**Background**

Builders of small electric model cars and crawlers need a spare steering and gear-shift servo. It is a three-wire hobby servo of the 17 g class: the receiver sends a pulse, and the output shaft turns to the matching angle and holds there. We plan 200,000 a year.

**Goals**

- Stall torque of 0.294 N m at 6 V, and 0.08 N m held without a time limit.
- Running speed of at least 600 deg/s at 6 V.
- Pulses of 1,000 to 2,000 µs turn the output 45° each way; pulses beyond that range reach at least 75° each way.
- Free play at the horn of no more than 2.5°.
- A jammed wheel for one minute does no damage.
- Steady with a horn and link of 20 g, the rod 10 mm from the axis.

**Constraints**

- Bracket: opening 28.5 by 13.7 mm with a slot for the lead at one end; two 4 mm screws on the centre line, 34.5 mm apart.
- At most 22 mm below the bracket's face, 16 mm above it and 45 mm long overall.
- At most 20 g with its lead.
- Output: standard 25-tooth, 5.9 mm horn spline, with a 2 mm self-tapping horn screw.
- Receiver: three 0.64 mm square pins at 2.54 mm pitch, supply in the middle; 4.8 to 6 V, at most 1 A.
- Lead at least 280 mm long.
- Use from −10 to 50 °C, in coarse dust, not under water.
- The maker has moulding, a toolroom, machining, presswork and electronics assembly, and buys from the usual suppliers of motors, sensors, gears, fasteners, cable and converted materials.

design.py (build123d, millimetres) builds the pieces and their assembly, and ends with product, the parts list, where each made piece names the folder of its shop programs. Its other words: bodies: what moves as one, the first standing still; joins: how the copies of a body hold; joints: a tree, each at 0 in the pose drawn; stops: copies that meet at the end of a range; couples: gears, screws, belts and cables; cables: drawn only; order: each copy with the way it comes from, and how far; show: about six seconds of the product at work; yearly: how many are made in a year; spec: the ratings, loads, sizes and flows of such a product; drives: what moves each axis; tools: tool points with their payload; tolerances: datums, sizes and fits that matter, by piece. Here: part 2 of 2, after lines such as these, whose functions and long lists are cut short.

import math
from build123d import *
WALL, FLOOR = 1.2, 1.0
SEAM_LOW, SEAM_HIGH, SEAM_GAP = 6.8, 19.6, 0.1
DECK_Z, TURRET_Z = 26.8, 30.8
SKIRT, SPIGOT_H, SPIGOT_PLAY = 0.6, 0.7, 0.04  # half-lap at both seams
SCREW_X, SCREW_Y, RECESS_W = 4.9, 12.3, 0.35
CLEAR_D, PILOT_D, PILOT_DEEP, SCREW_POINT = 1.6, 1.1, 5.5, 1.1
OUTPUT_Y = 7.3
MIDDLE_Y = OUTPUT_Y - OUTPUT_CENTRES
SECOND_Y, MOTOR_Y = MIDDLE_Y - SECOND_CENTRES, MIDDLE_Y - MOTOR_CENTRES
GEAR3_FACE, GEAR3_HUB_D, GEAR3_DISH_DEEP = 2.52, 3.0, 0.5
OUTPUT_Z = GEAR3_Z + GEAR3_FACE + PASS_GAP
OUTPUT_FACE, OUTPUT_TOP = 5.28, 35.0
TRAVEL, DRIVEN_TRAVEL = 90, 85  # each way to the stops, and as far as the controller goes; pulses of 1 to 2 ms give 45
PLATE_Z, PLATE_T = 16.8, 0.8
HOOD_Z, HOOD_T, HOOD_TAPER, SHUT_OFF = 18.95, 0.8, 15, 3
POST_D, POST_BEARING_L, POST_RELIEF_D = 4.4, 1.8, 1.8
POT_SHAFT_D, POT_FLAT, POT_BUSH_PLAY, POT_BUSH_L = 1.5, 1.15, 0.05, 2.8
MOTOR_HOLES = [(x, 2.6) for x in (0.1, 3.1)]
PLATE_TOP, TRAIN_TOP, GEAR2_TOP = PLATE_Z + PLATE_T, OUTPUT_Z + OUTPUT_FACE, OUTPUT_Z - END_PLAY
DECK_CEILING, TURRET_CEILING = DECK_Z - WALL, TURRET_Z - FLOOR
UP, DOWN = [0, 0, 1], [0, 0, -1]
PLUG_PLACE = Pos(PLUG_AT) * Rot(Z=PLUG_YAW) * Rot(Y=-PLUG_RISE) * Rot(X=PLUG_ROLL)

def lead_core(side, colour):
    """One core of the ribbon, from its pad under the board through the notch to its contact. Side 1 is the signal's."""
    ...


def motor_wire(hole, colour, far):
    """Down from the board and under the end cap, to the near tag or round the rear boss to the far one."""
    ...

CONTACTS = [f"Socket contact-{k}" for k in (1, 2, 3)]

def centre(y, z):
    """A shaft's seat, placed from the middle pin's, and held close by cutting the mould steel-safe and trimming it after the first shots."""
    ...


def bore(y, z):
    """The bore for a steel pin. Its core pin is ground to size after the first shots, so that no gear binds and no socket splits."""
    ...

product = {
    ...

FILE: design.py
    # 209 to 1 at an efficiency of 0.81, with 6% lost in lead and bridge: 0.245 N m and 530 deg/s at 4.8 V. Peak and speed below are for 6 V.
    # At that peak the roots of the last two stages bear 58 MPa (63 with the play taken up), and the middle pin presses its upper socket with 32 MPa.
    "drives": [{"joint": "output", "by": ["Motor-1", "Motor rotor-1"], "rated": 0.08, "peak": 0.294, "speed": 660, "brake": False}],
    # Supply: 4.8 to 6 V from the receiver, 0.9 A at stall (board and plug bear 1.5 A), on the red and brown cores to J1; it feeds the bridge U2 and the regulator U3.
    # Logic: 3.3 V, 5 mA, from U3 for the controller U1, the bridge's inputs and the potentiometer.
    # Command: the yellow core, through R1 to U1.
    # Motor: driven by U2 (1.8 A) through the red and black wires on the pads M1.
    # Potentiometer: its three pins are soldered into the board at RV1, its wiper to U1's converter. There is no brake or stop button; cutting the supply stops it.
    # Protection: U2 shuts off on a short or when it overheats. U1's program keeps the output off its stops, brakes the motor by shorting its winding before driving it back, and after 2 s of stall cuts the motor's current to a third.
    # The lead is one bonded ribbon, crimped into the contacts and carrying the plug; it is drawn as three round cores, also where the notch squeezes it
    "cables": [
        lead_core(1, "#ffc21a"), lead_core(0, "#e8391f"), lead_core(-1, "#6e3f33"),
        motor_wire(MOTOR_HOLES[0], "red", False), motor_wire(MOTOR_HOLES[1], "black", True),
    ],
    # The servo is built in its upturned top case, all from one side, and the train is greased before the middle case goes on. The board is programmed,
    # and gets potentiometer, lead and motor wires, before it goes in; the two wires are then soldered to the motor's tags, which stand clear of the case.
    # Grease, glue, solder and wires have no step of their own
    "order": [
        {"put": ["Top case-1"]},
        {"put": ["Middle pin-1", "Second pin-1"], "from": DOWN, "travel": 12},
        {"put": ["Output gear-1"], "from": DOWN, "travel": 18},
        {"put": ["Third gear-1"], "from": DOWN, "travel": 14},
        {"put": ["Second gear-1"], "from": DOWN, "travel": 10},
        {"put": ["First gear-1"], "from": DOWN, "travel": 8},
        {"put": ["Middle case-1"], "from": DOWN, "travel": 10},
        {"group": "motor", "steps": [{"put": ["Motor-1", "Motor rotor-1"]}, {"put": ["Motor pinion-1"], "from": UP, "travel": 5}]},
        {"put": ["@motor"], "from": DOWN, "travel": 20},
        {"group": "board", "steps": [{"put": ["Control board-1"]}, {"put": ["Potentiometer-1", "Potentiometer shaft-1"], "from": UP, "travel": 5},
                                     {"put": ["Insulating pad-1"], "from": DOWN, "travel": 5}]},
        {"put": ["@board"], "from": DOWN, "travel": 28},
        {"put": ["Bottom cover-1"], "from": DOWN, "travel": 12},
        {"put": [f"Case screw-{k}" for k in (1, 2, 3, 4)], "from": DOWN, "travel": 26},
        {"group": "plug", "steps": [{"put": ["Plug housing-1"]}, {"put": CONTACTS, "from": list(-Plane(PLUG_PLACE).x_dir), "travel": 16}]},
        {"put": ["@plug"], "from": list(Plane(PLUG_PLACE).x_dir), "travel": 16},
    ],
    "show": [
        {"move": {"output": 45}, "seconds": 0.8},
        {"move": {"output": -45}, "seconds": 1.2},
        {"move": {"output": DRIVEN_TRAVEL}, "seconds": 1.4},
        {"move": {"output": -DRIVEN_TRAVEL}, "seconds": 1.6},
        {"move": {"output": 0}, "seconds": 1.0},
    ],
    "tools": [{"on": "Output gear-1", "at": [0, OUTPUT_Y, OUTPUT_TOP], "payload_kg": 0.02}],  # a horn and its link rod
    "tolerances": {
        "Middle case": {"datums": [[SCREW_X + PILOT_D, SCREW_Y, SEAM_HIGH + SPIGOT_H], [0, MIDDLE_Y, PLATE_TOP], [POT_SHAFT_D / 2, OUTPUT_Y, OUTPUT_Z - POST_BEARING_L / 2]],
                        "features": [centre(SECOND_Y, HOOD_Z + HOOD_T / 2), centre(MOTOR_Y, PLATE_Z + PLATE_T / 2), centre(OUTPUT_Y, OUTPUT_Z - POST_BEARING_L / 2)]},
        "Top case": {"datums": [[SCREW_X + PILOT_D, SCREW_Y, SEAM_HIGH + SPIGOT_H], [0, MIDDLE_Y, TURRET_Z - FLOOR / 2], [0, OUTPUT_Y, TURRET_Z]],
                     "features": [{**centre(SECOND_Y, DECK_CEILING), **bore(SECOND_Y, DECK_CEILING)}, bore(MIDDLE_Y, TURRET_Z - FLOOR / 2), centre(OUTPUT_Y, TURRET_Z)]},
        **{name: {"features": [bore(0, GEAR3_FACE)]} for name in ("First gear", "Second gear", "Third gear")},
    },
    "spec": {"grams": 17.5, "volts": 6, "celsius": [-10, 50], "loads": [{"joint": "output", "newton_metres": 0.294}]},  # with 3 g of lead
}
